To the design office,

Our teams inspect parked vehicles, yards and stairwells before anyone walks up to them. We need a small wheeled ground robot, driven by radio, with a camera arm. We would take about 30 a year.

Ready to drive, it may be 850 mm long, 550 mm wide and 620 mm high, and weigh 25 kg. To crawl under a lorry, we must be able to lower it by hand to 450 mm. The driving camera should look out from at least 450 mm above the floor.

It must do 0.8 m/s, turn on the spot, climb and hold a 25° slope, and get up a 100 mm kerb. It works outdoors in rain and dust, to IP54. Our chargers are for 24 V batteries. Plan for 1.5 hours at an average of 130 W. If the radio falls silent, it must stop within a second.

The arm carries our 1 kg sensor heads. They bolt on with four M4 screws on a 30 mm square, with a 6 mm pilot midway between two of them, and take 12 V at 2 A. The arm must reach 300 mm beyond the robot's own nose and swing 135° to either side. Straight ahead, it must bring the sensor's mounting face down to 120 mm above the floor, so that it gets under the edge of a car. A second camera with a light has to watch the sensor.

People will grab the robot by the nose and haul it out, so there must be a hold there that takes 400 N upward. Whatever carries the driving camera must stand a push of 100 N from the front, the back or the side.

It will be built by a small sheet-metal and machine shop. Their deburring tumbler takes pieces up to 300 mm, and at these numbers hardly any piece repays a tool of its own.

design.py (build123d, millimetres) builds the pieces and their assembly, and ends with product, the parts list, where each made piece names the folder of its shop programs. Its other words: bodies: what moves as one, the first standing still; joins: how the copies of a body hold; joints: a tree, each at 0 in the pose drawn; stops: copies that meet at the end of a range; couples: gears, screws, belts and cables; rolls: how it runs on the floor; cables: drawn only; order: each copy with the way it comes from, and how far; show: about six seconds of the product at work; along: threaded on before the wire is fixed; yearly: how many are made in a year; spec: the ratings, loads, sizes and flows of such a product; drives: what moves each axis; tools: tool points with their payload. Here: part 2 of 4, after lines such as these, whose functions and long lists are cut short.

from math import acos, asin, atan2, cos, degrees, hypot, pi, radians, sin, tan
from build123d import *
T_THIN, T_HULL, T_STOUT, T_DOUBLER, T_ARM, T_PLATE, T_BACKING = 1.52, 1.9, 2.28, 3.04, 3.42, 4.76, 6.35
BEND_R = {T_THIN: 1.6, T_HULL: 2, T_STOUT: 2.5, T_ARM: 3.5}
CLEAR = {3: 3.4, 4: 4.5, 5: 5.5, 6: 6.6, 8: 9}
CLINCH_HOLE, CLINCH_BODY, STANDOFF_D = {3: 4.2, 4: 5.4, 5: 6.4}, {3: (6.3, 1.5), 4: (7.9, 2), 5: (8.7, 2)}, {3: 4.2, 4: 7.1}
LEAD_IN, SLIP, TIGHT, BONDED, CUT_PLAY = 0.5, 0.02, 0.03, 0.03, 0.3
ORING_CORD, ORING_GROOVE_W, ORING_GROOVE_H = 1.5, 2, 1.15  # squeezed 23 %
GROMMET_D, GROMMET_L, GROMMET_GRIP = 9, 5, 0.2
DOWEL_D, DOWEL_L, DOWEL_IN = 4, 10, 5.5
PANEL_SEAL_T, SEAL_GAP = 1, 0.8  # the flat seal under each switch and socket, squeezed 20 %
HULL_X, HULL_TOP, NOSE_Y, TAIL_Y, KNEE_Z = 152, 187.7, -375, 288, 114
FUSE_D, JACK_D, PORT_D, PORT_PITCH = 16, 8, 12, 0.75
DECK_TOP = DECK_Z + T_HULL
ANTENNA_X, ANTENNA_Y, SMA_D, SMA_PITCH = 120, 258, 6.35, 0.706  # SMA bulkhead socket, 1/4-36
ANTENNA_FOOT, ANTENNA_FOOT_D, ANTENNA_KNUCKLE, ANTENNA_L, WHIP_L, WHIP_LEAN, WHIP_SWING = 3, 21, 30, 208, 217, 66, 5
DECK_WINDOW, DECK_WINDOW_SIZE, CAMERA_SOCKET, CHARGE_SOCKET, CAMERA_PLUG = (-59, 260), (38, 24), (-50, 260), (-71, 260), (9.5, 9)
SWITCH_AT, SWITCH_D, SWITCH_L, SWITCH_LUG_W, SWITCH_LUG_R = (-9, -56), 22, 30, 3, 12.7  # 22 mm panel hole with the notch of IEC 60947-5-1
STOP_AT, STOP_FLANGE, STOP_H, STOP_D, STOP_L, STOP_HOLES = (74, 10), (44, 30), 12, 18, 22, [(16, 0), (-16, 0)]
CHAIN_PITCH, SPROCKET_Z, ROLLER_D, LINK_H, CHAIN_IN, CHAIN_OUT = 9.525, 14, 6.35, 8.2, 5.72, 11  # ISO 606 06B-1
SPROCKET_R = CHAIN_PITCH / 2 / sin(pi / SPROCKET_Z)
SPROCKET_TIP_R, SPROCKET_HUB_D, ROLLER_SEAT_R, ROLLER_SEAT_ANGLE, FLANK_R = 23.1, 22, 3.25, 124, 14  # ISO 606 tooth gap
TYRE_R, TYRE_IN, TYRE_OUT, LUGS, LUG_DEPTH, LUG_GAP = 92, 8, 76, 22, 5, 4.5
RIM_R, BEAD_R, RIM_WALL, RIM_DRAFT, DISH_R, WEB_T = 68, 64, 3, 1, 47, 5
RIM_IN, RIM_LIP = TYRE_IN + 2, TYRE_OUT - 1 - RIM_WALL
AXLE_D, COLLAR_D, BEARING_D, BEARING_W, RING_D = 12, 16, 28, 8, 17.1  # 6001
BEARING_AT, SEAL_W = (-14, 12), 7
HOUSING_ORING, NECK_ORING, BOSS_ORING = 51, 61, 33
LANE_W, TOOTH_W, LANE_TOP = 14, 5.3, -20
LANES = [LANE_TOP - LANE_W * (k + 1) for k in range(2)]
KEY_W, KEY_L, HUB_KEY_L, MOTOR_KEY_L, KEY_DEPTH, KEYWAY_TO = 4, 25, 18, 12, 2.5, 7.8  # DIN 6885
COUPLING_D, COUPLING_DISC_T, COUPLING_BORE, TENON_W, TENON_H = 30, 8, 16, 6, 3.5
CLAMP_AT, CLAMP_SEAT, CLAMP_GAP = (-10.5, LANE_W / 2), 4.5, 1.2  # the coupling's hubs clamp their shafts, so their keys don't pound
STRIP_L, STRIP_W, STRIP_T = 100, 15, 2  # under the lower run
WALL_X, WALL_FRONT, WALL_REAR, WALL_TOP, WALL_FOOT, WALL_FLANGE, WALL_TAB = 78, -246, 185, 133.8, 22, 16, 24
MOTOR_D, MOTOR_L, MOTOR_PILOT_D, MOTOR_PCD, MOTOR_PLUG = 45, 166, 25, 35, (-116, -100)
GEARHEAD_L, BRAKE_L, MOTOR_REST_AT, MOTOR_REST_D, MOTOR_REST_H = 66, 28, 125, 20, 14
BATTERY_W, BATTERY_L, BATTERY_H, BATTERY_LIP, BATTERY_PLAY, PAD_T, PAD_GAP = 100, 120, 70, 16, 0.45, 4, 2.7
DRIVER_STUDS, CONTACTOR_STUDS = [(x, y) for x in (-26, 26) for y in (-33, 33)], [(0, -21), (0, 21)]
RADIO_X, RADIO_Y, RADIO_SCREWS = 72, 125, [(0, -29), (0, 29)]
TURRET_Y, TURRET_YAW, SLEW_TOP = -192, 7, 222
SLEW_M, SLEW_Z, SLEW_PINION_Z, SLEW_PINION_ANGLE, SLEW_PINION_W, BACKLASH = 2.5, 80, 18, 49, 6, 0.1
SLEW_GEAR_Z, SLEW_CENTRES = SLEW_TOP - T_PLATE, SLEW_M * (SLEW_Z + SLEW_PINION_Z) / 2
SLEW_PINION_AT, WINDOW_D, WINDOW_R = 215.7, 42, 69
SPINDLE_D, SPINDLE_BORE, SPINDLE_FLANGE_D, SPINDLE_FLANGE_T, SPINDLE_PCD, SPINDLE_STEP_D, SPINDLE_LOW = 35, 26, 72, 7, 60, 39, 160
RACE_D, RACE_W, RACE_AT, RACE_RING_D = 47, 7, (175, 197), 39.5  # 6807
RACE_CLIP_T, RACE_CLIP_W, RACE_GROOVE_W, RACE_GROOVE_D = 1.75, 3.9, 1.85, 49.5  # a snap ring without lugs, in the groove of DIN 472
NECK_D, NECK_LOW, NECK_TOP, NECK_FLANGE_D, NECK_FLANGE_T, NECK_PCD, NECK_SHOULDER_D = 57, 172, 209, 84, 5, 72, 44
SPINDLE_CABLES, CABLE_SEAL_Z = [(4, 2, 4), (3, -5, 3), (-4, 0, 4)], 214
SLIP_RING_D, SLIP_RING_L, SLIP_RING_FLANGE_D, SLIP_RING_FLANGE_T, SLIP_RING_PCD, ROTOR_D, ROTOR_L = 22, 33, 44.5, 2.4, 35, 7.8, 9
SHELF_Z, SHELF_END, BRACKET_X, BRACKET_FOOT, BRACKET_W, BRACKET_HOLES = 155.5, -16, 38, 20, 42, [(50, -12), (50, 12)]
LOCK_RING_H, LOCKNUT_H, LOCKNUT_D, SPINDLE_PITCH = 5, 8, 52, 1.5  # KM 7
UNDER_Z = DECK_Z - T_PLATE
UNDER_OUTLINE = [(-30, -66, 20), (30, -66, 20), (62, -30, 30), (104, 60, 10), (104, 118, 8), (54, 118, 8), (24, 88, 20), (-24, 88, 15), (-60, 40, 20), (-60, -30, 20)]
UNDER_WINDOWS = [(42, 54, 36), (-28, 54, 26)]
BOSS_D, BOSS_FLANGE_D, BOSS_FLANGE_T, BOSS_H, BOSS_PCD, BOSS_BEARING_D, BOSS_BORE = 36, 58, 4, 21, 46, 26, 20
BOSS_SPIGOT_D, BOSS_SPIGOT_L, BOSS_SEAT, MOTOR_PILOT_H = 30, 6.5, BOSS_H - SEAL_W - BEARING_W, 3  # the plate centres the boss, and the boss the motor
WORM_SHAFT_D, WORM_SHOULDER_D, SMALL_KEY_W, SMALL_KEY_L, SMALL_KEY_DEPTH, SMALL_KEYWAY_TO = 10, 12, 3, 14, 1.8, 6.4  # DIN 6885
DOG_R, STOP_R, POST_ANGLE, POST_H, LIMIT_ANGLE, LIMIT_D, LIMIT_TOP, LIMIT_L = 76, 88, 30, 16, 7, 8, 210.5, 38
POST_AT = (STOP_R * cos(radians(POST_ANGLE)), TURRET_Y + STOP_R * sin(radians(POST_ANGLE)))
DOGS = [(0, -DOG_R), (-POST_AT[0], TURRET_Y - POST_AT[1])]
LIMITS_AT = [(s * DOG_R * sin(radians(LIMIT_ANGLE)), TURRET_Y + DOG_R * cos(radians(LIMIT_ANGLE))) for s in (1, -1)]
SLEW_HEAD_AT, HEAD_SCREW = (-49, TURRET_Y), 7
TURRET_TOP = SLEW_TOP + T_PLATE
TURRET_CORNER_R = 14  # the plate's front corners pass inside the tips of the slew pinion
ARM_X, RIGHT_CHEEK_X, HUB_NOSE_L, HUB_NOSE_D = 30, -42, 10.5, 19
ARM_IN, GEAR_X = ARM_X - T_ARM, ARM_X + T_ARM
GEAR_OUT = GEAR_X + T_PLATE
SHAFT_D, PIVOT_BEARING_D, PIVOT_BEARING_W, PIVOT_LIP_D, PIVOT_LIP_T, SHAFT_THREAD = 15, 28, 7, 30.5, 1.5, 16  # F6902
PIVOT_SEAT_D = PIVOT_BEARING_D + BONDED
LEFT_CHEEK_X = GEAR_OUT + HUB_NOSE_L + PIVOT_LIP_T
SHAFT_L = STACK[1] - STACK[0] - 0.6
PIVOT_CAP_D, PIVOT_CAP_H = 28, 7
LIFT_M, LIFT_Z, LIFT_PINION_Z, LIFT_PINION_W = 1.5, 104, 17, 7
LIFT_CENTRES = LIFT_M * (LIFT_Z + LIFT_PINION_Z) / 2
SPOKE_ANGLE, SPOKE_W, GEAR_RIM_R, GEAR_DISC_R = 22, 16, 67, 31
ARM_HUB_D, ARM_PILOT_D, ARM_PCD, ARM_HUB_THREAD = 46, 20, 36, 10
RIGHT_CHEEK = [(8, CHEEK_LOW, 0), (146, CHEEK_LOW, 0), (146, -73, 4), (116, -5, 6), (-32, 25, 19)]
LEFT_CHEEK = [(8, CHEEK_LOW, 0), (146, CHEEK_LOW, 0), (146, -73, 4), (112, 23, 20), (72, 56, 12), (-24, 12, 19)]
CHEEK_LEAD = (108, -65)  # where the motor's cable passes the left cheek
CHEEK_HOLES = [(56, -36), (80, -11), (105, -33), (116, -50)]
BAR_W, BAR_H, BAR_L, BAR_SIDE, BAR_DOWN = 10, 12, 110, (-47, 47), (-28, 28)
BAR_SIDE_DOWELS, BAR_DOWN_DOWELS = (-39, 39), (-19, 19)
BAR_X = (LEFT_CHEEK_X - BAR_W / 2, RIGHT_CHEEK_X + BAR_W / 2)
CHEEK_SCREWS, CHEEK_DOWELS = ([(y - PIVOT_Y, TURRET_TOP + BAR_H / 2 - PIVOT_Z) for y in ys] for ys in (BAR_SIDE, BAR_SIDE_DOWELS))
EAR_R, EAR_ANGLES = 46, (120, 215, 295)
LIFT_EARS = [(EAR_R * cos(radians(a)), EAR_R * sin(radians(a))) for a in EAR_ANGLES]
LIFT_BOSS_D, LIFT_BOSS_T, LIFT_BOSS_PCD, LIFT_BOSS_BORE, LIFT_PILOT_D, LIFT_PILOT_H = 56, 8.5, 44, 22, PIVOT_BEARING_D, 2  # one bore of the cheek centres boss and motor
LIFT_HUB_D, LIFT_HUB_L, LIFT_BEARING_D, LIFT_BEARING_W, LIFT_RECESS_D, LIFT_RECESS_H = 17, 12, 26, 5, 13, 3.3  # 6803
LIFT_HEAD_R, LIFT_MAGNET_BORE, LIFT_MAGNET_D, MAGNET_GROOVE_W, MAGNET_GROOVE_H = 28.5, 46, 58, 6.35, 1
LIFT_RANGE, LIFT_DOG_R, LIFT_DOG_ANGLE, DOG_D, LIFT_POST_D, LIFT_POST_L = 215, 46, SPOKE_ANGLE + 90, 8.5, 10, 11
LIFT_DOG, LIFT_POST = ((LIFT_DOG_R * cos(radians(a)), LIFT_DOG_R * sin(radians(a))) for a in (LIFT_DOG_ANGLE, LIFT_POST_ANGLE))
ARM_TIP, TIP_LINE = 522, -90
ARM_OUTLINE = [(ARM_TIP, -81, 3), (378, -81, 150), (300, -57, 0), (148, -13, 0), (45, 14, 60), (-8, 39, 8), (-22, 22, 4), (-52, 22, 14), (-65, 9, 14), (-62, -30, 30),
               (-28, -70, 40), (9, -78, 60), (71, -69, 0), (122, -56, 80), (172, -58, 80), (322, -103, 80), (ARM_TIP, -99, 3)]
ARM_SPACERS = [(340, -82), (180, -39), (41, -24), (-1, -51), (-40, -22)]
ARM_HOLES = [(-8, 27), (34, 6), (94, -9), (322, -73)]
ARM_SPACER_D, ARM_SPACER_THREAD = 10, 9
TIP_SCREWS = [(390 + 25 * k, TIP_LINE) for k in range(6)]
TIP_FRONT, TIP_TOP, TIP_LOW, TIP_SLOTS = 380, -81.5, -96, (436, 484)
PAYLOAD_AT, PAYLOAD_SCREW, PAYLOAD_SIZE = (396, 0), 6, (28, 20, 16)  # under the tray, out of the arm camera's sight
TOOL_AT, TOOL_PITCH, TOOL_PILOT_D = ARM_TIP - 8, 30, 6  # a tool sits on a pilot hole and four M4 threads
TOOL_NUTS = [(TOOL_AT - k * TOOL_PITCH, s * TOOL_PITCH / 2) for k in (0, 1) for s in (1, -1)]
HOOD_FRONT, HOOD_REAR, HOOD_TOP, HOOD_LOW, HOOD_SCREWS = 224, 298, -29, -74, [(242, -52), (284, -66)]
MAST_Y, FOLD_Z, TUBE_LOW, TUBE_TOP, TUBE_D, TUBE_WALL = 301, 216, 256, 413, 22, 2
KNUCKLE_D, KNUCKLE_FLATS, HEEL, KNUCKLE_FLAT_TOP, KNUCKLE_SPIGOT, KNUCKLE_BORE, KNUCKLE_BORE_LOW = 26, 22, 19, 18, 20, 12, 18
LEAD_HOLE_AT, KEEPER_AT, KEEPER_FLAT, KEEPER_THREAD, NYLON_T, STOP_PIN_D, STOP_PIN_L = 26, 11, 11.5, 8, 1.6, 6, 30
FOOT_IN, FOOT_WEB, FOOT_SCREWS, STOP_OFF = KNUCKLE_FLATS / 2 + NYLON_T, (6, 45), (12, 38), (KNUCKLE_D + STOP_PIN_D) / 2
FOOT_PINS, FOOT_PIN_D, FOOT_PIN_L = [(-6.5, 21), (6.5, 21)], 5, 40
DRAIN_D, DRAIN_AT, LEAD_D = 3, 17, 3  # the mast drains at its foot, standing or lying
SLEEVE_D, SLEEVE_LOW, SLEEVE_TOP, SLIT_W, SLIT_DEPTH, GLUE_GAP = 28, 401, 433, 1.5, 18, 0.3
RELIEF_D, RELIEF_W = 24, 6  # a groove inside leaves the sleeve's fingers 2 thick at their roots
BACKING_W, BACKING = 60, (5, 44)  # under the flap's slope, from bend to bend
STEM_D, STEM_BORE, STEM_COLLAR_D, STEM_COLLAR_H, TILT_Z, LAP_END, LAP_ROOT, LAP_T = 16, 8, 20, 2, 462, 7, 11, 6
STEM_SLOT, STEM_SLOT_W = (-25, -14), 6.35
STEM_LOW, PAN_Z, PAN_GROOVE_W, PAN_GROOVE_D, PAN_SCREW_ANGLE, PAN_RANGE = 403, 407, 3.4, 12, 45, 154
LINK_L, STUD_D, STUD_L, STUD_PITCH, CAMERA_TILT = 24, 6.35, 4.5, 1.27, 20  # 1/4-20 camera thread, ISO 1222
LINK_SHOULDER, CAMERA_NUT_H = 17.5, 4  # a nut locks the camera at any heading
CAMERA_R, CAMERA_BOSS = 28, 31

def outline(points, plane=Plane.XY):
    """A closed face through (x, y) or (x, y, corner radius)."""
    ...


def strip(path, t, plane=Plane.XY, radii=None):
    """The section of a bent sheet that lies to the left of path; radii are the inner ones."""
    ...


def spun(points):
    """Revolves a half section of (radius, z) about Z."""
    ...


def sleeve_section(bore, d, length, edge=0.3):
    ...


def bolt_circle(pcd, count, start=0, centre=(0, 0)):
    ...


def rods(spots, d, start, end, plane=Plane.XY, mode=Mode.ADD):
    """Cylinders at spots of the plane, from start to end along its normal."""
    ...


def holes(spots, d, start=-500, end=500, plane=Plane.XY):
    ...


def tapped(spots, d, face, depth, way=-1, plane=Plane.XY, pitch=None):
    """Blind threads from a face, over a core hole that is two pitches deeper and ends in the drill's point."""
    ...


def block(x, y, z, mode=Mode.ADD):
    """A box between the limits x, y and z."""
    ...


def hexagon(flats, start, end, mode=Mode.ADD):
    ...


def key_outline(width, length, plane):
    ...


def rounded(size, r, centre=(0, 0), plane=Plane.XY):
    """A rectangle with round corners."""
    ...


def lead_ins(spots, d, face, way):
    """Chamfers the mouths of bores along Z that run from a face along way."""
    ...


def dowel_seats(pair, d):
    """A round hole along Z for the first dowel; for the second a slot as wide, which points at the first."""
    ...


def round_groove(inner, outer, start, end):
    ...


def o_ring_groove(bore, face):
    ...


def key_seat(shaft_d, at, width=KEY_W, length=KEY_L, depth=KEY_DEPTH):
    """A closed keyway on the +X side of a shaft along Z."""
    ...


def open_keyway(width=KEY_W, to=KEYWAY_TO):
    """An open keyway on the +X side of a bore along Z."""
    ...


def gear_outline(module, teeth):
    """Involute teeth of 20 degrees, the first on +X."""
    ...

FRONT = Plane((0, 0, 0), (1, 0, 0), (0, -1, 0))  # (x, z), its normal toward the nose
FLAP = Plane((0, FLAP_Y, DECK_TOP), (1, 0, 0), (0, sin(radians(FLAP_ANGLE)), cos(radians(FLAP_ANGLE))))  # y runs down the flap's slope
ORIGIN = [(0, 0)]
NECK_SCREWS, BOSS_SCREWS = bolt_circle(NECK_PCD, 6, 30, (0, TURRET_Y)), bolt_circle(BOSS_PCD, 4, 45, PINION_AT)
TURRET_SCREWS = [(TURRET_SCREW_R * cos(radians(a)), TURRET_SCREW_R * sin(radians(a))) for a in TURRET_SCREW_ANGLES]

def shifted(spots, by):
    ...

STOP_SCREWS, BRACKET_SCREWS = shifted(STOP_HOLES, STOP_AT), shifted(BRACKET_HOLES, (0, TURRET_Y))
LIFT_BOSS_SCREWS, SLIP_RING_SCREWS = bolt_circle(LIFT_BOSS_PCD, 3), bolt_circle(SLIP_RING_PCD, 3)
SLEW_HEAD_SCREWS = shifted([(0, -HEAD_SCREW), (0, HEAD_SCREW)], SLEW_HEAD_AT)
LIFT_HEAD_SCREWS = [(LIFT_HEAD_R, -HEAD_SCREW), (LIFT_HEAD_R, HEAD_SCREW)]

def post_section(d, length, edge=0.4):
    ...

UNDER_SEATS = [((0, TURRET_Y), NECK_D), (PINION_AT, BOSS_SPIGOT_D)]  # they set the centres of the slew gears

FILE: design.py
def make_spindle_plate():
    with BuildPart() as p:
        extrude(outline([(x, TURRET_Y + y, r) for x, y, r in UNDER_OUTLINE]), T_PLATE)
        for x, y, d in UNDER_WINDOWS:
            holes([(x, TURRET_Y + y)], d)
        for seat, d in UNDER_SEATS:
            holes([seat], d)
            lead_ins([seat], d, T_PLATE, -1)
        holes(BOSS_SCREWS, CLEAR[4])
        holes(SLEW_HEAD_SCREWS, CLEAR[3])
        holes(NECK_SCREWS + BRACKET_SCREWS, 4)
        holes([POST_AT], CLEAR[6])
        holes(LIMITS_AT, LIMIT_D)
    return p.part


def spindle_housing_section():
    r, bore, c, flange = NECK_D / 2, RACE_D / 2, LEAD_IN, DECK_TOP + NECK_FLANGE_T
    return [(NECK_SHOULDER_D / 2, NECK_LOW), (r - SLIP - c, NECK_LOW), (r - SLIP, NECK_LOW + c), (r - SLIP, DECK_TOP), (NECK_FLANGE_D / 2, DECK_TOP), (NECK_FLANGE_D / 2, flange - c), (NECK_FLANGE_D / 2 - c, flange),
            (r, flange), (r, NECK_TOP - c), (r - c, NECK_TOP), (bore + c, NECK_TOP), (bore, NECK_TOP - c), (bore, RACE_AT[0]), (NECK_SHOULDER_D / 2, RACE_AT[0])]


def make_spindle_housing():
    with BuildPart() as p:
        spun(spindle_housing_section())
        holes(ORIGIN, RACE_GROOVE_D, RACE_AT[1] + RACE_W, RACE_AT[1] + RACE_W + RACE_GROOVE_W)
        holes(bolt_circle(NECK_PCD, 6, 30), CLEAR[4])
        o_ring_groove(NECK_ORING, DECK_TOP)
    return p.part


def spindle_section():
    r, bore, c, under, seat, top = SPINDLE_D / 2, SPINDLE_BORE / 2, LEAD_IN, SLEW_GEAR_Z - SPINDLE_FLANGE_T, RACE_AT[1] + RACE_W, TURRET_TOP
    return [(bore + 1, SPINDLE_LOW), (r - 1, SPINDLE_LOW), (r, SPINDLE_LOW + 1), (r, seat), (SPINDLE_STEP_D / 2, seat), (SPINDLE_STEP_D / 2, under), (SPINDLE_FLANGE_D / 2 - c, under), (SPINDLE_FLANGE_D / 2, under + c),
            (SPINDLE_FLANGE_D / 2, SLEW_GEAR_Z), (r - SLIP, SLEW_GEAR_Z), (r - SLIP, top - c), (r - SLIP - c, top), (bore + 1, top), (bore, top - 1), (bore, SPINDLE_LOW + 1)]


def make_spindle():
    with BuildPart() as p:
        spun(spindle_section())
        holes(bolt_circle(SPINDLE_PCD, 6, 30), 5)
    return p.part


def make_slip_ring_bracket():
    web, foot = BRACKET_X + T_THIN, UNDER_Z - T_THIN
    with BuildPart() as p:
        extrude(strip([(SHELF_END, SHELF_Z), (web, SHELF_Z), (web, foot), (BRACKET_X + BRACKET_FOOT, foot)], T_THIN, FRONT), BRACKET_W / 2, both=True)
        holes(ORIGIN, ROTOR_D + 4.2)
        holes(SLIP_RING_SCREWS, CLINCH_HOLE[3])
        holes(BRACKET_HOLES, CLEAR[4])
    return p.part


def pinion_boss_section():
    r, spigot, bore, pilot, c, low = BOSS_D / 2, BOSS_SPIGOT_D / 2 - SLIP, (BOSS_BEARING_D + BONDED) / 2, BOSS_BORE / 2, LEAD_IN, -BOSS_SPIGOT_L
    return [(pilot + c, low), (spigot - c, low), (spigot, low + c), (spigot, 0), (BOSS_FLANGE_D / 2, 0), (BOSS_FLANGE_D / 2, BOSS_FLANGE_T - c), (BOSS_FLANGE_D / 2 - c, BOSS_FLANGE_T), (r, BOSS_FLANGE_T),
            (r, BOSS_H - c), (r - c, BOSS_H), (bore + c, BOSS_H), (bore, BOSS_H - c), (bore, BOSS_SEAT), (pilot, BOSS_SEAT), (pilot, low + c)]


def make_pinion_boss():
    with BuildPart() as p:
        spun(pinion_boss_section())
        holes(bolt_circle(BOSS_PCD, 4, 45), CLEAR[4])
        o_ring_groove(BOSS_ORING, 0)
    return p.part


PINION_HUB_D, PINION_HUB_H = COLLAR_D, SLEW_PINION_AT - DECK_TOP - BOSS_SEAT - BEARING_W  # the hub runs in a lip seal


def make_slew_pinion():
    with BuildPart() as p:
        extrude(gear_outline(SLEW_M, SLEW_PINION_Z), SLEW_PINION_W, dir=(0, 0, 1))
        spun([(0, -PINION_HUB_H), (PINION_HUB_D / 2 - LEAD_IN, -PINION_HUB_H), (PINION_HUB_D / 2, LEAD_IN - PINION_HUB_H), (PINION_HUB_D / 2, 0), (0, 0)])
        holes(ORIGIN, WORM_SHAFT_D)
        lead_ins(ORIGIN, WORM_SHAFT_D, -PINION_HUB_H, 1)
        open_keyway(SMALL_KEY_W, SMALL_KEYWAY_TO)
    return p.part


def make_slew_gear():
    with BuildPart() as p:
        extrude(gear_outline(SLEW_M, SLEW_Z), T_PLATE, dir=(0, 0, 1))
        holes(ORIGIN, SPINDLE_D)
        holes(bolt_circle(2 * WINDOW_R, 6), WINDOW_D)
        holes(bolt_circle(SPINDLE_PCD, 6, 30), CLEAR[5])
        holes(TURRET_SCREWS + DOGS, 5)
    return p.part


def make_turret_plate():
    half = [(57, -84, TURRET_CORNER_R), (57, -52, 4), (73, -44, 6), (73, -29, 6), (57, -21, 6), (57, 21, 6), (73, 29, 6), (73, 44, 6), (54, 58, 6), (30, 58, 4), (22, 42, 8)]
    with BuildPart() as p:
        extrude(outline(half + [(-x, y, r) for x, y, r in half[::-1]] + [(-30, -84, 4), (-22, -46, 8), (22, -46, 8), (30, -84, 4)]), T_PLATE)
        holes(ORIGIN, SPINDLE_D + 0.3)
        holes([*bolt_circle(SPINDLE_PCD, 6, 30), *TURRET_SCREWS], CLEAR[5])
        holes([(x, y) for x in BAR_X for y in BAR_DOWN], 4)
        for x in BAR_X:
            dowel_seats([(x, y) for y in BAR_DOWN_DOWELS], DOWEL_D + SLIP)
    return p.part


# ---------------------------------------------------------------- shoulder and arm
def make_foot_bar():
    with BuildPart() as p:
        block((-BAR_W / 2, BAR_W / 2), (-BAR_L / 2, BAR_L / 2), (-BAR_H / 2, BAR_H / 2))
        holes([(0, y) for y in BAR_DOWN], CLEAR[4])
        holes([(y, 0) for y in BAR_SIDE], 4, plane=Plane.YZ)
        holes([(0, y) for y in BAR_DOWN_DOWELS], DOWEL_D - TIGHT)
        holes([(y, 0) for y in BAR_SIDE_DOWELS], DOWEL_D - TIGHT, plane=Plane.YZ)
    return p.part


def make_right_cheek():
    with BuildPart() as p:
        extrude(outline(RIGHT_CHEEK), T_PLATE)
        holes(ORIGIN, PIVOT_SEAT_D)
        lead_ins(ORIGIN, PIVOT_SEAT_D, T_PLATE, -1)
        holes(CHEEK_SCREWS, CLEAR[4])
        dowel_seats(CHEEK_DOWELS, DOWEL_D + SLIP)
        holes(CHEEK_HOLES, 3)
    return p.part


LEFT_SEATS = [(0, 0), (LIFT_CENTRES, 0)]  # they set the centres of the shoulder gears


def make_left_cheek():
    with BuildPart() as p:
        extrude(outline(LEFT_CHEEK), T_PLATE)
        holes(LEFT_SEATS, PIVOT_SEAT_D)
        lead_ins(LEFT_SEATS, PIVOT_SEAT_D, 0, 1)
        holes(CHEEK_SCREWS + shifted(LIFT_BOSS_SCREWS, LEFT_SEATS[1]), CLEAR[4])
        dowel_seats(CHEEK_DOWELS, DOWEL_D + SLIP)
        holes([*shifted(LIFT_EARS, LEFT_SEATS[1]), LIFT_POST], CLEAR[5])
        holes(LIFT_HEAD_SCREWS, CLEAR[3])
        holes([CHEEK_LEAD], GROMMET_D)
    return p.part


def shoulder_boss_section():
    r, spigot, bore, seat, c = LIFT_BOSS_D / 2, LIFT_PILOT_D / 2, (LIFT_BEARING_D + BONDED) / 2, LIFT_BOSS_T - LIFT_BEARING_W, LEAD_IN
    return [(LIFT_BOSS_BORE / 2, -LIFT_PILOT_H), (spigot - c, -LIFT_PILOT_H), (spigot, c - LIFT_PILOT_H), (spigot, 0), (r, 0), (r, LIFT_BOSS_T - 1), (r - 1, LIFT_BOSS_T),
            (bore + c, LIFT_BOSS_T), (bore, LIFT_BOSS_T - c), (bore, seat), (LIFT_BOSS_BORE / 2, seat)]


def make_shoulder_boss():
    with BuildPart() as p:
        spun(shoulder_boss_section())
        holes(LIFT_BOSS_SCREWS, 4)
    return p.part


def make_shoulder_post():
    with BuildPart() as p:
        spun(post_section(LIFT_POST_D, LIFT_POST_L))
        holes(ORIGIN, 5)
    return p.part


def shoulder_hub_section():
    r, top, c = LIFT_HUB_D / 2 - 0.005, LIFT_PINION_W + LIFT_HUB_L, LEAD_IN
    return [(0, LIFT_PINION_W), (r, LIFT_PINION_W), (r, top - c), (r - c, top), (0, top)]


def make_shoulder_pinion():  # its screw's head lies in a recess, 3.5 clear of the arm
    with BuildPart() as p:
        extrude(gear_outline(LIFT_M, LIFT_PINION_Z), LIFT_PINION_W, dir=(0, 0, 1))
        spun(shoulder_hub_section())
        holes(ORIGIN, WORM_SHAFT_D)
        holes(ORIGIN, LIFT_RECESS_D, end=LIFT_RECESS_H)
        lead_ins(ORIGIN, WORM_SHAFT_D, LIFT_PINION_W + LIFT_HUB_L, -1)
        open_keyway(SMALL_KEY_W, SMALL_KEYWAY_TO)
    return p.part


def make_shoulder_gear():
    with BuildSketch() as windows:
        Circle(GEAR_RIM_R)
        Circle(GEAR_DISC_R, mode=Mode.SUBTRACT)
        for turn in (0, 90):
            Rectangle(2 * GEAR_RIM_R + 2, SPOKE_W, rotation=SPOKE_ANGLE + turn, mode=Mode.SUBTRACT)
        fillet(windows.vertices(), 7)
    with BuildPart() as p:
        extrude(gear_outline(LIFT_M, LIFT_Z), T_PLATE, dir=(0, 0, 1))
        extrude(windows.sketch, T_PLATE, mode=Mode.SUBTRACT)
        holes(ORIGIN, ARM_PILOT_D)
        holes(bolt_circle(ARM_PCD, 6), CLEAR[4])
        holes([LIFT_DOG], 5)
        round_groove(LIFT_MAGNET_BORE / 2, LIFT_MAGNET_BORE / 2 + MAGNET_GROOVE_W, T_PLATE - MAGNET_GROOVE_H, T_PLATE)
    return p.part


def make_gear_ring():
    with BuildPart() as p:
        rods(ORIGIN, ARM_HUB_D + 4, 0, T_ARM)
        holes(ORIGIN, ARM_PILOT_D + 0.3)
        holes(bolt_circle(ARM_PCD, 6), CLEAR[4])
    return p.part


def arm_hub_section():
    r, pilot, bore, waist, c, cheek = ARM_HUB_D / 2, ARM_PILOT_D / 2 - SLIP, SHAFT_D / 2, 12, LEAD_IN, ARM_IN - ARM_HUB_THREAD
    nose, start, end = HUB_NOSE_D / 2, -ARM_X - HUB_NOSE_L, GEAR_OUT + HUB_NOSE_L
    return [(bore + c, start), (nose, start), (nose, -ARM_X), (pilot, -ARM_X + c), (pilot, -ARM_IN), (r, -ARM_IN), (r, -cheek), (waist, -cheek), (waist, cheek), (r, cheek), (r, ARM_IN),
            (pilot, ARM_IN), (pilot, GEAR_OUT - c), (nose, GEAR_OUT), (nose, end), (bore + c, end), (bore, end - c), (bore, start + c)]


def make_arm_hub():
    with BuildPart() as p:
        spun(arm_hub_section())
        holes(bolt_circle(ARM_PCD, 6), 4, 0, ARM_X)
        holes(bolt_circle(ARM_PCD, 3), 4, -ARM_X, 0)
    return p.part


def make_shoulder_shaft():
    with BuildPart() as p:
        spun(post_section(SHAFT_D - SLIP, SHAFT_L, LEAD_IN))
        tapped(ORIGIN, 8, 0, SHAFT_THREAD, 1)
        tapped(ORIGIN, 8, SHAFT_L, SHAFT_THREAD)
    return p.part


def pivot_cap_section():
    r, bore, c = PIVOT_CAP_D / 2, 4.2, LEAD_IN
    return [(bore, 0), (HUB_NOSE_D / 2, 0), (HUB_NOSE_D / 2, 1), (r, 1), (r, PIVOT_CAP_H - 3 - c), (r - c, PIVOT_CAP_H - 3), (r - 2, PIVOT_CAP_H - 3), (r - 2, PIVOT_CAP_H - c), (r - 2 - c, PIVOT_CAP_H), (bore, PIVOT_CAP_H)]


def make_pivot_cap():
    with BuildPart() as p:
        spun(pivot_cap_section())
    return p.part


def make_arm_plate():
    with BuildPart() as p:
        extrude(outline(ARM_OUTLINE), T_ARM)
        holes(ORIGIN, ARM_PILOT_D + 0.2)
        holes([*bolt_circle(ARM_PCD, 6), *ARM_SPACERS, *HOOD_SCREWS, *ARM_HOLES], CLEAR[4])
        holes(TIP_SCREWS, CLEAR[3])
    return p.part


def make_arm_spacer():
    with BuildPart() as p:
        spun(post_section(ARM_SPACER_D, 2 * ARM_IN))
        tapped(ORIGIN, 4, 0, ARM_SPACER_THREAD, 1)
        tapped(ORIGIN, 4, 2 * ARM_IN, ARM_SPACER_THREAD)
    return p.part


def channel(top, low, start):
    """The section of a channel that fills the width between the arm plates, open downward."""
    return strip([(ARM_IN, low), (ARM_IN, top), (-ARM_IN, top), (-ARM_IN, low)], T_THIN, Plane((start, 0, 0), (0, 0, -1), (1, 0, 0)))


def make_arm_hood():
    with BuildPart() as p:
        extrude(channel(HOOD_TOP, HOOD_LOW, HOOD_FRONT), HOOD_REAR - HOOD_FRONT)
        holes(HOOD_SCREWS, CLEAR[4])
    return p.part


ARM_TOP = Plane((0, 0, 0), (1, 0, 0), (0, -1, 0))  # (along the arm, across it), its normal downward
PAYLOAD_SCREWS = [(PAYLOAD_AT[0], PAYLOAD_AT[1] + s * PAYLOAD_SCREW) for s in (1, -1)]


def make_tip_tray():
    with BuildPart() as p:
        extrude(channel(TIP_TOP, TIP_LOW, TIP_FRONT), ARM_TIP - TIP_FRONT)
        holes(TIP_SCREWS, CLEAR[3])
        holes(PAYLOAD_SCREWS, CLEAR[3], plane=ARM_TOP)
        holes(TOOL_NUTS, CLINCH_HOLE[4], plane=ARM_TOP)
        holes([(TOOL_AT, 0)], TOOL_PILOT_D, plane=ARM_TOP)
        for at in TIP_SLOTS:
            extrude(key_outline(16, 38, Plane((at, TIP_TOP, 0), (1, 0, 0), (0, -1, 0))), T_THIN, mode=Mode.SUBTRACT)
    return p.part


# ---------------------------------------------------------------- mast
FOLD_ON_FLAP, STOP_ON_FLAP = (tuple(FLAP.to_local_coords(Vector(0, MAST_Y + off, FOLD_Z - off)))[1:] for off in (0, STOP_OFF))


def make_mast_foot():
    x, (s, n), ear, bend = FOOT_IN + T_STOUT, FOLD_ON_FLAP, 10, BEND_R[T_STOUT] + T_STOUT + 1
    side = [(FOOT_WEB[1], 0), (FOOT_WEB[1], 13, 4), (STOP_ON_FLAP[0] + 8, n + ear + 4, 10), (s - ear, n + ear + 1, ear), (s - ear, bend, ear), (FOOT_WEB[0], bend), (FOOT_WEB[0], 0)]
    with BuildPart() as p:
        extrude(strip([(-x, 40), (-x, 0), (x, 0), (x, 40)], T_STOUT, FRONT), 60, both=True)
        extrude(outline(side, Plane.YZ), x, both=True, mode=Mode.INTERSECT)
        holes([(0, y) for y in FOOT_SCREWS], CLEAR[5])
        dowel_seats(FOOT_PINS, FOOT_PIN_D + SLIP)
        holes([FOLD_ON_FLAP], 6.1, plane=Plane.YZ)
        holes([STOP_ON_FLAP], STOP_PIN_D - TIGHT, plane=Plane.YZ)
    return p.part


def make_mast_backing():
    x = BACKING_W / 2
    with BuildPart() as p:
        extrude(outline([(-x, BACKING[0], 6), (x, BACKING[0], 6), (x, BACKING[1], 6), (-x, BACKING[1], 6)]), T_BACKING)
        holes([(0, y) for y in FOOT_SCREWS], 5)
        holes(FOOT_PINS, FOOT_PIN_D - TIGHT)
    return p.part

def mast_knuckle_section():
    r, spigot, seat, c = KNUCKLE_D / 2, TUBE_D / 2 - TUBE_WALL - GLUE_GAP / 2, TUBE_LOW - FOLD_Z, LEAD_IN
    top = seat + KNUCKLE_SPIGOT
    return [(0, -HEEL), (r - 1, -HEEL), (r, 1 - HEEL), (r, seat - 1), (r - 1, seat), (spigot, seat), (spigot, top - c), (spigot - c, top), (KNUCKLE_BORE / 2, top), (KNUCKLE_BORE / 2, KNUCKLE_BORE_LOW), (0, KNUCKLE_BORE_LOW - 0.3 * KNUCKLE_BORE)]


def make_mast_knuckle():
    with BuildPart() as p:
        spun(mast_knuckle_section())
        for s in (1, -1):
            block((s * KNUCKLE_FLATS / 2, s * KNUCKLE_D), (-KNUCKLE_D, KNUCKLE_D), (-HEEL, KNUCKLE_FLAT_TOP), Mode.SUBTRACT)
        holes(ORIGIN, 6.1, plane=Plane.YZ)
        block((-KNUCKLE_D, KNUCKLE_D), (-KNUCKLE_D, -KEEPER_FLAT), (-HEEL, KNUCKLE_FLAT_TOP), Mode.SUBTRACT)
        holes([(0, LEAD_HOLE_AT)], GROMMET_D, end=0, plane=Plane.YZ)
        holes([(0, DRAIN_AT)], DRAIN_D, end=0, plane=FRONT)
        tapped([(0, KEEPER_AT - 3)], 4, KEEPER_FLAT, KEEPER_THREAD, plane=FRONT)
    return p.part


def make_mast_tube():
    with BuildPart() as p:
        rods(ORIGIN, TUBE_D, 0, TUBE_TOP - TUBE_LOW)
        holes(ORIGIN, TUBE_D - 2 * TUBE_WALL)
        holes([(0, PAN_Z - TUBE_LOW)], CLEAR[3], 0, plane=Plane.YZ)
    return p.part


def mast_sleeve_section():
    r, socket, bore, top, seat, c = SLEEVE_D / 2, (TUBE_D + GLUE_GAP) / 2, STEM_D / 2, SLEEVE_TOP - SLEEVE_LOW, TUBE_TOP - SLEEVE_LOW, LEAD_IN
    return [(socket + c, 0), (r - c, 0), (r, c), (r, top - c), (r - c, top), (bore + c, top), (bore, top - c), (bore, seat), (socket, seat), (socket, c)]


def make_mast_sleeve():
    top = SLEEVE_TOP - SLEEVE_LOW
    with BuildPart() as p:
        spun(mast_sleeve_section())
        holes(ORIGIN, RELIEF_D, top - SLIT_DEPTH, top - SLIT_DEPTH + RELIEF_W)
        with Locations((0, 0, top)):
            for turn in (0, 90):
                Box(SLIT_W, 2 * SLEEVE_D, 2 * SLIT_DEPTH, rotation=(0, 0, turn), mode=Mode.SUBTRACT)
        holes([(0, PAN_Z - SLEEVE_LOW)], 3, 0, plane=Plane.YZ.rotated((0, 0, PAN_SCREW_ANGLE)))
    return p.part


def camera_stem_section():
    r, low, seat, c, floor = STEM_D / 2, STEM_LOW - TILT_Z, SLEEVE_TOP - TILT_Z, LEAD_IN, STEM_SLOT[1] - 2
    return [(STEM_BORE / 2, low), (r - SLIP - c, low), (r - SLIP, low + c), (r - SLIP, seat), (STEM_COLLAR_D / 2, seat), (STEM_COLLAR_D / 2, seat + STEM_COLLAR_H), (r, seat + STEM_COLLAR_H),
            (r, LAP_END - 1), (r - 1, LAP_END), (0, LAP_END), (0, floor + 0.3 * STEM_BORE), (STEM_BORE / 2, floor)]


def make_camera_stem():
    with BuildPart() as p:
        spun(camera_stem_section())
        round_groove(PAN_GROOVE_D / 2, STEM_D, PAN_Z - TILT_Z - PAN_GROOVE_W / 2, PAN_Z - TILT_Z + PAN_GROOVE_W / 2)
        holes([(0, PAN_Z - TILT_Z)], 3, end=0, plane=Plane.YZ)
        block((-STEM_D, 0), (-STEM_D, STEM_D), (-LAP_ROOT, LAP_END), Mode.SUBTRACT)
        block((LAP_T, STEM_D), (-STEM_D, STEM_D), (-LAP_T, LAP_END), Mode.SUBTRACT)
        holes(ORIGIN, 4, plane=Plane.YZ)
        extrude(key_outline(STEM_SLOT_W, STEM_SLOT[1] - STEM_SLOT[0], Plane((-2, 0, sum(STEM_SLOT) / 2), (0, 0, 1), (-1, 0, 0))), STEM_D, mode=Mode.SUBTRACT)
    return p.part


def camera_link_section():
    r, stud = STEM_D / 2, STUD_D / 2
    return [(0, -LAP_END), (r - 1, -LAP_END), (r, 1 - LAP_END), (r, LINK_SHOULDER - LEAD_IN), (r - LEAD_IN, LINK_SHOULDER), (stud, LINK_SHOULDER), (stud, LINK_L + STUD_L - 0.8), (stud - 0.8, LINK_L + STUD_L), (0, LINK_L + STUD_L)]


def make_camera_link():
    with BuildPart() as p:
        spun(camera_link_section())
        block((0, STEM_D), (-STEM_D, STEM_D), (-LAP_END, LAP_ROOT), Mode.SUBTRACT)
        block((-STEM_D, -LAP_T), (-STEM_D, STEM_D), (-LAP_END, LAP_T), Mode.SUBTRACT)
        holes(ORIGIN, 4.3, plane=Plane.YZ)
    return p.part


# ---------------------------------------------------------------- bought: fasteners, bearings and seals
def shank(d, length):
    return [(0, -length), (0.39 * d, -length), (d / 2, 0.12 * d - length), (d / 2, 0)]


def make_button_screw(d, length):  # ISO 7380
    head, high, key = {3: (5.7, 1.65, 2), 4: (7.6, 2.2, 2.5), 5: (9.5, 2.75, 3), 6: (10.5, 3.3, 4)}[d]
    with BuildPart() as p:
        spun([*shank(d, length), (head / 2, 0), (head / 2, 0.2 * high), (0.33 * head, 0.85 * high, high), (0.22 * head, high), (0, high)])
        hexagon(key, 0.4 * high, high, Mode.SUBTRACT)
    return p.part


def make_cap_screw(d, length):  # ISO 4762
    head, key = {4: (7, 3), 5: (8.5, 4), 6: (10, 5)}[d]
    with BuildPart() as p:
        spun([*shank(d, length), (head / 2, 0), (head / 2, 0.9 * d), (head / 2 - 0.1 * d, d), (0, d)])
        hexagon(key, 0.45 * d, d, Mode.SUBTRACT)
    return p.part


FLATS = {3: 5.5, 4: 7, 5: 8, 6: 10, 8: 13}
WASHER = {4: (4.3, 9, 0.8), 5: (5.3, 10, 1), 6: (6.4, 12, 1.6), 8: (8.4, 16, 1.6)}  # ISO 7089
WIDE_WASHER = {4: (4.3, 12, 1), 5: (5.3, 15, 1.2)}  # ISO 7093


def make_hex_bolt(d, length):  # ISO 4017
    with BuildPart() as p:
        spun([*shank(d, length), (0, 0)])
        hexagon(FLATS[d], 0, {5: 3.5, 6: 4, 8: 5.3}[d])
    return p.part


def make_set_screw(d, length):  # ISO 4026
    with BuildPart() as p:
        spun([*shank(d, length), (0, 0)])
        hexagon(d / 2, -0.58 * d, 0, Mode.SUBTRACT)
    return p.part


def make_lock_nut(d):  # ISO 10511
    body, high = {3: (2.4, 4), 4: (3.2, 5), 5: (4.7, 6.2), 6: (5.2, 7)}[d]
    with BuildPart() as p:
        hexagon(FLATS[d], 0, body)
        rods(ORIGIN, 0.9 * FLATS[d], body, high)
        holes(ORIGIN, d)
    return p.part


def make_thin_nut(d, flats, high):
    with BuildPart() as p:
        hexagon(flats, 0, high)
        holes(ORIGIN, d)
    return p.part


def make_ring(bore, d, high):
    """A washer, a ring of a bearing, a magnet ring or a standoff."""
    with BuildPart() as p:
        rods(ORIGIN, d, 0, high)
        holes(ORIGIN, bore)
    return p.part


def make_clinch_nut(d):
    with BuildPart() as p:
        rods(ORIGIN, CLINCH_BODY[d][0], 0, CLINCH_BODY[d][1])
        rods(ORIGIN, CLINCH_HOLE[d], -0.9, 0)
        holes(ORIGIN, d)
    return p.part


def make_stud(d, length):
    with BuildPart() as p:
        spun([(0, 0), (d / 2, 0), (d / 2, length - 0.5), (d / 2 - 0.5, length), (0, length)])
    return p.part


def make_dowel(d, length):  # ISO 2338
    with BuildPart() as p:
        spun(post_section(d, length, d / 10))
    return p.part


def make_key(width, length):  # DIN 6885 A, lying along Z with its underside on X = 0
    with BuildPart() as p:
        extrude(key_outline(width, length, Plane((0, 0, 0), (0, 0, 1), (1, 0, 0))), width)
    return p.part


def make_flanged_ring():
    with BuildPart() as p:
        rods(ORIGIN, PIVOT_BEARING_D, 0, PIVOT_BEARING_W)
        rods(ORIGIN, PIVOT_LIP_D, 0, PIVOT_LIP_T)
        holes(ORIGIN, HUB_NOSE_D + 0.6)
    return p.part


def make_circlip(groove_d, t, width):  # DIN 472
    with BuildPart() as p:
        rods(ORIGIN, groove_d, 0, t)
        holes(ORIGIN, groove_d - 2 * width)
        block((0, groove_d), (-2.5, 2.5), (0, t), Mode.SUBTRACT)
    return p.part


def make_lip_seal(seat_d):
    r, R = COLLAR_D / 2 - 0.3, seat_d / 2 + 0.15
    with BuildPart() as p:
        spun([(R, 0), (R, SEAL_W), (r + 1, SEAL_W), (r + 1, 4), (r, 2.5), (r, 1.5), (r + 1.5, 0.5), (r + 2.5, 1.5), (r + 2.5, SEAL_W - 1.5), (R - 1.5, SEAL_W - 1.5), (R - 1.5, 0)])
    return p.part


def make_v_ring():
    r = NECK_D / 2 - 0.7
    with BuildPart() as p:
        spun([(r, 0), (r + 4, 0), (r + 5, 3.5), (r + 2, 4), (r + 6.5, 7), (r + 6, 7.8), (r, 4.8)])
    return p.part


def make_cable_seal():
    with BuildPart() as p:
        rods(ORIGIN, SPINDLE_BORE + 1.6, 0, 8)
        for x, y, d in SPINDLE_CABLES:
            holes([(x, y)], d - 0.3)
    return p.part


def make_grommet(width, length, deep, cable_d):  # for a hole or a slot along X, its flange on Z = 0
    with BuildPart() as p:
        extrude(key_outline(width + 0.8, length + 0.8, Plane.XY), -deep)
        extrude(key_outline(width + 2, length + 2, Plane.XY), 0.8)
        holes(ORIGIN, cable_d - GROMMET_GRIP)
    return p.part


def make_o_ring(bore):
    with BuildPart() as p:
        Torus((bore + ORING_CORD) / 2, ORING_CORD / 2)
    return p.part


def make_locknut():
    with BuildPart() as p:
        rods(ORIGIN, LOCKNUT_D, 0, LOCKNUT_H)
        holes(ORIGIN, SPINDLE_D)
        with PolarLocations(LOCKNUT_D / 2, 4):
            Box(4, 5, 3 * LOCKNUT_H, mode=Mode.SUBTRACT)
    return p.part


# ---------------------------------------------------------------- bought: running gear and drives
def make_tyre():
    mid, root, side = (TYRE_IN + TYRE_OUT) / 2, TYRE_R - LUG_DEPTH, TYRE_R - 17
    with BuildPart() as p:
        spun([(BEAD_R - RIM_DRAFT, RIM_IN), (RIM_R + 4, TYRE_IN), (TYRE_R - 3, TYRE_IN, 12), (TYRE_R, mid - 8, 60), (TYRE_R, mid + 8, 60), (TYRE_R - 3, TYRE_OUT, 12), (RIM_R + 3, TYRE_OUT), (RIM_R, TYRE_OUT - 1.5), (RIM_R, RIM_LIP), (BEAD_R, RIM_LIP)])
        across = [(side, TYRE_IN - 1), (side + 2, TYRE_IN + 3), (root - 2, TYRE_IN + 4, 8), (root, mid), (root - 2, TYRE_OUT - 4, 8), (side + 2, TYRE_OUT - 3), (side, TYRE_OUT + 1), (TYRE_R + 2, TYRE_OUT + 1), (TYRE_R + 2, TYRE_IN - 1)]
        groove = Solid.extrude(outline(across, Plane.XZ.offset(-LUG_GAP / 2)), (0, -LUG_GAP, 0))
        notches = [Solid.extrude(outline([(root - 7, z - s), (TYRE_R + 2, z - s), (TYRE_R + 2, z + 14 * s), (root - 1, z + 6 * s)], Plane.XZ.offset(-1.5)), (0, -3, 0)) for z, s in ((TYRE_IN, 1), (TYRE_OUT, -1))]
        add([Rot(0, 0, 360 * (k + 0.5) / LUGS) * groove for k in range(LUGS)] + [Rot(0, 0, 360 * k / LUGS + 3) * n for k in range(LUGS) for n in notches], mode=Mode.SUBTRACT)
    return p.part


def tooth_gap():
    """The upper half of the gap on +X: the centre of the roller's seat, the seat's end, and the flank's end on the tip circle."""
    seat, out = Vector(SPROCKET_R, 0), Vector(-cos(radians(ROLLER_SEAT_ANGLE / 2)), sin(radians(ROLLER_SEAT_ANGLE / 2)))
    centre = seat + out * (ROLLER_SEAT_R + FLANK_R)
    angle = atan2(centre.Y, centre.X) - acos((centre.length ** 2 + SPROCKET_TIP_R ** 2 - FLANK_R ** 2) / (2 * centre.length * SPROCKET_TIP_R))
    return seat, seat + out * ROLLER_SEAT_R, Vector(cos(angle), sin(angle)) * SPROCKET_TIP_R


def make_sprocket():
    bore, hub, rim, back, c = AXLE_D / 2, SPROCKET_HUB_D / 2, SPROCKET_TIP_R, LANE_W - TOOTH_W, LEAD_IN
    seat, root, tip = tooth_gap()
    with BuildSketch() as gap:
        with BuildLine() as side:
            RadiusArc(seat - (ROLLER_SEAT_R, 0), root, ROLLER_SEAT_R)
            RadiusArc(root, tip, -FLANK_R)
            Polyline(tip, tip * 1.1, (1.1 * SPROCKET_TIP_R, 0))
            mirror(side.line, Plane.XZ)
        make_face()
    with BuildPart() as p:
        spun([(bore + c, 0), (hub - c, 0), (hub, c), (hub, back), (rim - 3, back), (rim, back + 0.8), (rim, LANE_W - 0.8), (rim - 3, LANE_W), (bore + c, LANE_W), (bore, LANE_W - c), (bore, c)])
        extrude([Rot(0, 0, 360 * k / SPROCKET_Z) * gap.face() for k in range(SPROCKET_Z)], LANE_W, dir=(0, 0, 1), mode=Mode.SUBTRACT)
        open_keyway()
    return p.part


def make_coupling_hub():  # its tenon lies along Y
    with BuildPart() as p:
        spun(sleeve_section(AXLE_D, COUPLING_D, LANE_W, LEAD_IN))
        block((-TENON_W / 2, TENON_W / 2), (1 - COUPLING_D / 2, COUPLING_D / 2 - 1), (LANE_W, LANE_W + TENON_H))
        holes(ORIGIN, COUPLING_BORE, LANE_W)
        block((-COUPLING_D, 0), (-CLAMP_GAP / 2, CLAMP_GAP / 2), (0, LANE_W), Mode.SUBTRACT)
        for d, start in ((4, -COUPLING_D), (CLEAR[4], 0), (7.4, CLAMP_SEAT)):
            holes([CLAMP_AT], d, start, plane=FRONT)
        open_keyway()
    return p.part


def make_coupling_disc():
    with BuildPart() as p:
        spun(sleeve_section(COUPLING_BORE, COUPLING_D, COUPLING_DISC_T))
        block((-TENON_W / 2, TENON_W / 2), (-COUPLING_D, COUPLING_D), (0, TENON_H + 0.2), Mode.SUBTRACT)
        block((-COUPLING_D, COUPLING_D), (-TENON_W / 2, TENON_W / 2), (COUPLING_DISC_T - TENON_H - 0.2, COUPLING_DISC_T), Mode.SUBTRACT)
    return p.part


def make_wear_strip():
    with BuildPart() as p:
        block((-STRIP_L / 2, STRIP_L / 2), (0, STRIP_T), (-STRIP_W / 2, STRIP_W / 2))
    return p.part


def make_motor_rest():  # its adhesive face on Z = 0
    with BuildPart() as p:
        spun([(0, 0), (MOTOR_REST_D / 2, 0), (0.42 * MOTOR_REST_D, -MOTOR_REST_H), (0, -MOTOR_REST_H)])
    return p.part


def make_chain(centres):  # along X about its middle; the links of each side are drawn as one straight band
    with BuildSketch() as band:
        SlotCenterToCenter(centres, 2 * SPROCKET_R + LINK_H)
        SlotCenterToCenter(centres, 2 * SPROCKET_R - LINK_H, mode=Mode.SUBTRACT)
    links = round(centres / CHAIN_PITCH)
    with BuildPart() as p:
        extrude(band.sketch, CHAIN_OUT / 2, both=True)
        extrude(band.sketch, CHAIN_IN / 2, both=True, mode=Mode.SUBTRACT)
        rods([(CHAIN_PITCH * k - centres / 2, s * SPROCKET_R) for k in range(2, links - 1) for s in (1, -1)], ROLLER_D, -CHAIN_IN / 2, CHAIN_IN / 2)
    return p.part


MOTOR_FACE = WALL_X - T_HULL - HULL_X
MOTOR_HUB_AT = LANES[1] - COUPLING_DISC_T - LANE_W
MOTOR_SCREWS = bolt_circle(MOTOR_PCD, 4, 45)


def make_wheel_motor():  # its face on Z = 0
    r = MOTOR_D / 2
    with BuildPart() as p:
        spun([(0, -MOTOR_L), (r - 6, -MOTOR_L), (r - 6, BRAKE_L - MOTOR_L), (r - 1, BRAKE_L - MOTOR_L), (r - 1, -GEARHEAD_L), (r, -GEARHEAD_L), (r, 0),
              (MOTOR_PILOT_D / 2, 0), (MOTOR_PILOT_D / 2, MOTOR_PILOT_H), (7.55, MOTOR_PILOT_H), (7.55, -20), (0, -20)])
        block((r - 4, r + 11), (-8, 8), MOTOR_PLUG)
        holes(MOTOR_SCREWS, 4, -10, 0)
    return p.part


def make_wheel_motor_shaft():
    seat, end, r = MOTOR_HUB_AT - MOTOR_FACE, MOTOR_HUB_AT - MOTOR_FACE + LANE_W - 0.2, AXLE_D / 2
    with BuildPart() as p:
        spun([(0, -20), (7.5, -20), (7.5, seat), (r, seat), (r, end - LEAD_IN), (r - LEAD_IN, end), (0, end)])
        key_seat(AXLE_D, seat + LANE_W / 2, length=MOTOR_KEY_L)
    return p.part


SLEW_SHAFT_TOP = SLEW_PINION_AT + SLEW_PINION_W - 0.5 - UNDER_Z
LIFT_SHAFT_TOP = LEFT_CHEEK_X + T_PLATE - GEAR_X - LIFT_RECESS_H - 0.5
SMALL_KEY_FROM_END = SMALL_KEY_L / 2 + 1


def make_worm_shaft(seat, end):  # the motor's face on Z = 0
    r, shoulder = WORM_SHAFT_D / 2, WORM_SHOULDER_D / 2
    with BuildPart() as p:
        spun([(0, -18), (shoulder, -18), (shoulder, seat), (r, seat), (r, end - LEAD_IN), (r - LEAD_IN, end), (0, end)])
        key_seat(WORM_SHAFT_D, end - SMALL_KEY_FROM_END, SMALL_KEY_W, SMALL_KEY_L, SMALL_KEY_DEPTH)
        holes(ORIGIN, 4, end - 9)
    return p.part


def make_slew_motor():  # its face on Z = 0
    with BuildPart() as p:
        extrude(outline([(-38, -22, 3), (22, -22, 5), (22, 22, 5), (-38, 22, 3)]), -34)
        rods([(5, -18)], 31, -95, -38, Plane.YZ)
        spun(post_section(BOSS_BORE - SLIP, MOTOR_PILOT_H))
        holes(ORIGIN, WORM_SHOULDER_D + 0.1, -18)
        holes(bolt_circle(BOSS_PCD, 4, 45), 4, -10)
    return p.part


LIFT_CAN = Plane((0, 0, 21), (0, 0, 1), (-cos(radians(25)), -sin(radians(25)), 0))  # along the shoulder motor's can


def make_shoulder_motor():  # its face on Z = 0, the shaft toward -Z
    pilot = LIFT_PILOT_D / 2
    with BuildPart() as p:
        spun([(0, -LIFT_PILOT_H), (pilot - LEAD_IN, -LIFT_PILOT_H), (pilot, LEAD_IN - LIFT_PILOT_H), (pilot, 3), (32, 3), (32, 26, 4), (0, 26)])
        rods(LIFT_EARS, 12, 0, 10)
        for angle in EAR_ANGLES:
            with Locations(Rot(0, 0, angle) * Pos(EAR_R - 10, 0, 6.5)):
                Box(20, 10, 7)
        rods([(0, -24)], 22, -10, 22, LIFT_CAN)
        rods([(0, -24)], 36, 22, 88, LIFT_CAN)
        holes(ORIGIN, WORM_SHOULDER_D + 0.1, end=18)
        holes(LIFT_EARS, 5, end=10)
    return p.part


# ---------------------------------------------------------------- bought: electrics
def make_battery():
    with BuildPart() as p:
        block((-BATTERY_W / 2, BATTERY_W / 2), (-BATTERY_L / 2, BATTERY_L / 2), (0, BATTERY_H))
        fillet(p.edges().filter_by(Axis.Z), 5)
        block((-20, 20), (-9, 9), (BATTERY_H, BATTERY_H + 12))
    return p.part


def make_wheel_driver():
    with BuildPart() as p:
        block((-32, 32), (-40, 40), (0, 3))
        block((-32, 32), (-25, 25), (3, 10))
        for x in range(-30, 31, 6):
            block((x - 1, x + 1), (-12, 12), (10, 21))
        for s in (1, -1):
            block((-20, 20), (s * 14, s * 25), (10, 21))
        holes(DRIVER_STUDS, CLEAR[4])
    return p.part


def make_contactor():
    with BuildPart() as p:
        block((-8, 8), (-27, 27), (0, 3))
        block((-14, 14), (-14, 14), (0, 28))
        for x in (-8, 8):
            for y in (-8, 8):
                block((x - 3, x + 3), (y - 2, y + 2), (28, 34))
        holes(CONTACTOR_STUDS, CLEAR[4])
    return p.part


def make_radio_module(high):
    with BuildPart() as p:
        block((-10, 10), (-33, 33), (0, 2))
        block((-16, 16), (-24, 24), (0, high))
        rods([(-8, 8)], SMA_D, -31, -24, FRONT)
        holes(RADIO_SCREWS, CLEAR[3])
    return p.part


def make_stop_button():  # the deck's top on Z = 0
    with BuildPart() as p:
        extrude(rounded(STOP_FLANGE, 2, plane=Plane.XY.offset(5)), SEAL_GAP - 5)
        extrude(rounded((STOP_FLANGE[0] - 2, STOP_D + 2), 3, plane=Plane.XY.offset(5)), STOP_H - 5)
        spun([(0, -STOP_L), (STOP_D / 2, -STOP_L), (STOP_D / 2, STOP_H + 5, 2), (0, STOP_H + 5)])
        holes(STOP_HOLES, CLEAR[4])
    return p.part


def make_stop_button_seal():
    with BuildPart() as p:
        extrude(rounded(STOP_FLANGE, 2), PANEL_SEAL_T)
        holes(ORIGIN, STOP_D)
        holes(STOP_HOLES, 4)
    return p.part


def make_main_switch():  # the deck's top on Z = 0
    r = SWITCH_D / 2
    with BuildPart() as p:
        spun([(0, -SWITCH_L), (r - 1, -SWITCH_L), (r - 1, -12), (r, -12), (r, SEAL_GAP), (15, SEAL_GAP), (15, 3), (12.5, 3), (12.5, 18), (14, 18), (14, 21, 1), (2.5, 21), (2.5, 17), (0, 17)])
        extrude(key_outline(SWITCH_LUG_W, 2 * SWITCH_LUG_W, Plane((SWITCH_LUG_R - SWITCH_LUG_W, 0, -0.2))), 0.4 - T_HULL)
    return p.part


def make_fuse_holder():
    with BuildPart() as p:
        spun([(0, -36), (6.5, -36), (6.5, -12), (FUSE_D / 2, -12), (FUSE_D / 2, SEAL_GAP), (10, SEAL_GAP), (10, 3), (8, 3), (8, 14, 1), (0, 14)])
    return p.part


def make_charge_socket():
    with BuildPart() as p:
        spun([(0, -13), (3.25, -13), (3.25, -8), (JACK_D / 2, -8), (JACK_D / 2, SEAL_GAP), (6, SEAL_GAP), (6, 6, 1), (0, 6)])
    return p.part


def make_antenna_socket():  # the deck's underside on Z = 0
    with BuildPart() as p:
        rods(ORIGIN, SMA_D, 0, 11)
        hexagon(8, -3, 0)
        rods(ORIGIN, 4.5, -12, -3)
    return p.part


def make_command_antenna():
    with BuildPart() as p:
        spun([(SMA_D / 2, 0), (6.5, 0), (6.5, 28), (6, 30), (6, 64), (6.5, 64), (6.5, 66), (6, 66), (6, 70), (6.5, 70), (6.5, 72), (6, 72), (5, ANTENNA_L, 3), (0, ANTENNA_L), (0, 7), (SMA_D / 2, 7)])
    return p.part


def make_antenna_base():
    with BuildPart() as p:
        spun([(SMA_D / 2, 0), (6.5, 0), (6.5, ANTENNA_KNUCKLE + 6, 4), (0, ANTENNA_KNUCKLE + 6), (0, 7), (SMA_D / 2, 7)])
        block((-7, 7), (-2.55, 2.55), (ANTENNA_KNUCKLE - 6, ANTENNA_KNUCKLE + 7), Mode.SUBTRACT)
        rods([(0, ANTENNA_KNUCKLE)], 3, -5, 5, FRONT)
    return p.part


def make_antenna_whip():  # its knuckle at the origin
    with BuildPart() as p:
        spun([(0, 10), (6.5, 10), (6.5, 50), (7, 50), (7, 52), (6.5, 52), (6.5, 56), (7, 56), (7, 58), (6.3, 58), (5.8, 130), (3.8, WHIP_L, 2), (0, WHIP_L)])
        extrude(outline([(-5, -5, 5), (5, -5, 5), (5, 10), (-5, 10)], FRONT), 2.5, both=True)
        holes(ORIGIN, 3.05, plane=FRONT)
    return p.part


def make_camera_socket():
    reach, high = CAMERA_PLUG
    with BuildPart() as p:
        spun([(0, -12), (PORT_D / 2, -12), (PORT_D / 2, SEAL_GAP), (8.5, SEAL_GAP), (8.5, 2.3), (6.5, 2.3), (6.5, high + 5, 1), (0, high + 5)])
        rods([(0, high)], 7, 0, reach, Plane.YZ)
    return p.part


def make_breather():
    with BuildPart() as p:
        spun([(2.5, -8), (PORT_D / 2, -8), (PORT_D / 2, SEAL_GAP), (8.5, SEAL_GAP), (8.5, 6, 1), (0, 6), (0, 3), (2.5, 3)])
    return p.part


def make_service_socket():
    with BuildPart() as p:
        spun([(0, -12), (PORT_D / 2, -12), (PORT_D / 2, SEAL_GAP), (8.5, SEAL_GAP), (8.5, 3), (7.5, 3), (7.5, 13, 1), (0, 13)])
    return p.part


def make_limit_switch():  # its sensing face on Z = 0
    with BuildPart() as p:
        rods(ORIGIN, LIMIT_D, -LIMIT_L, 0)
    return p.part


def make_read_head(high, nose):
    with BuildPart() as p:
        block((-6, 6), (-11, 11), (0, high))
        block((-6, nose), (-11, 11), (high - 6, high))
        holes([(0, -HEAD_SCREW), (0, HEAD_SCREW)], 3, end=7)
    return p.part


def make_mast_camera():  # it looks along -Y; its foot is on Z = 0
    r, axis = CAMERA_R, Plane((0, 0, CAMERA_BOSS), (1, 0, 0), (0, -1, 0))
    body = [(0, -52), (4.5, -52), (4.5, -41), (r - 9, -39, 8), (r - 1, -24, 14), (r - 1, 16), (r, 16), (r, 38, 1), (r - 3, 38), (r - 3, 33), (0, 33)]
    with BuildPart() as p:
        add(axis.location * Solid.revolve(outline([(r + 2, -22), (r + 2, 54), (r + 0.5, 54), (r + 0.5, 10), (r - 1.5, 10), (r - 1.5, -22)], Plane.XZ), 360, Axis.Z))
        extrude(outline([(-60, 0), (30, 0), (30, CAMERA_BOSS + 8), (-36, CAMERA_BOSS + 2), (-60, CAMERA_BOSS + 34)], Plane.YZ), r + 5, both=True, mode=Mode.SUBTRACT)
        add(axis.location * Solid.revolve(outline(body, Plane.XZ), 360, Axis.Z))
        rods([(-r - 1, 0), (r + 1, 0)], 11, 6, 40, axis)
        holes([(-r - 1, 0), (r + 1, 0)], 7, 37, 41, axis)
        rods(ORIGIN, STEM_D + 2, 0, 8)
        holes(ORIGIN, STUD_D, end=STUD_L + 2)
        holes(ORIGIN, 2 * (r - 3), 33, 41, axis)
    return p.part


def make_camera_window():  # the lens, in a ring of infrared lamps
    with BuildPart() as p:
        spun([(0, 0), (CAMERA_R - 3.1, 0), (CAMERA_R - 3.1, 1.5), (12, 1.5), (12, 4.5), (10, 4.5), (10, 2), (5, 3, 10), (0, 3)])
        rods(bolt_circle(37, 12), 5, 1.5, 3.5)
    return p.part
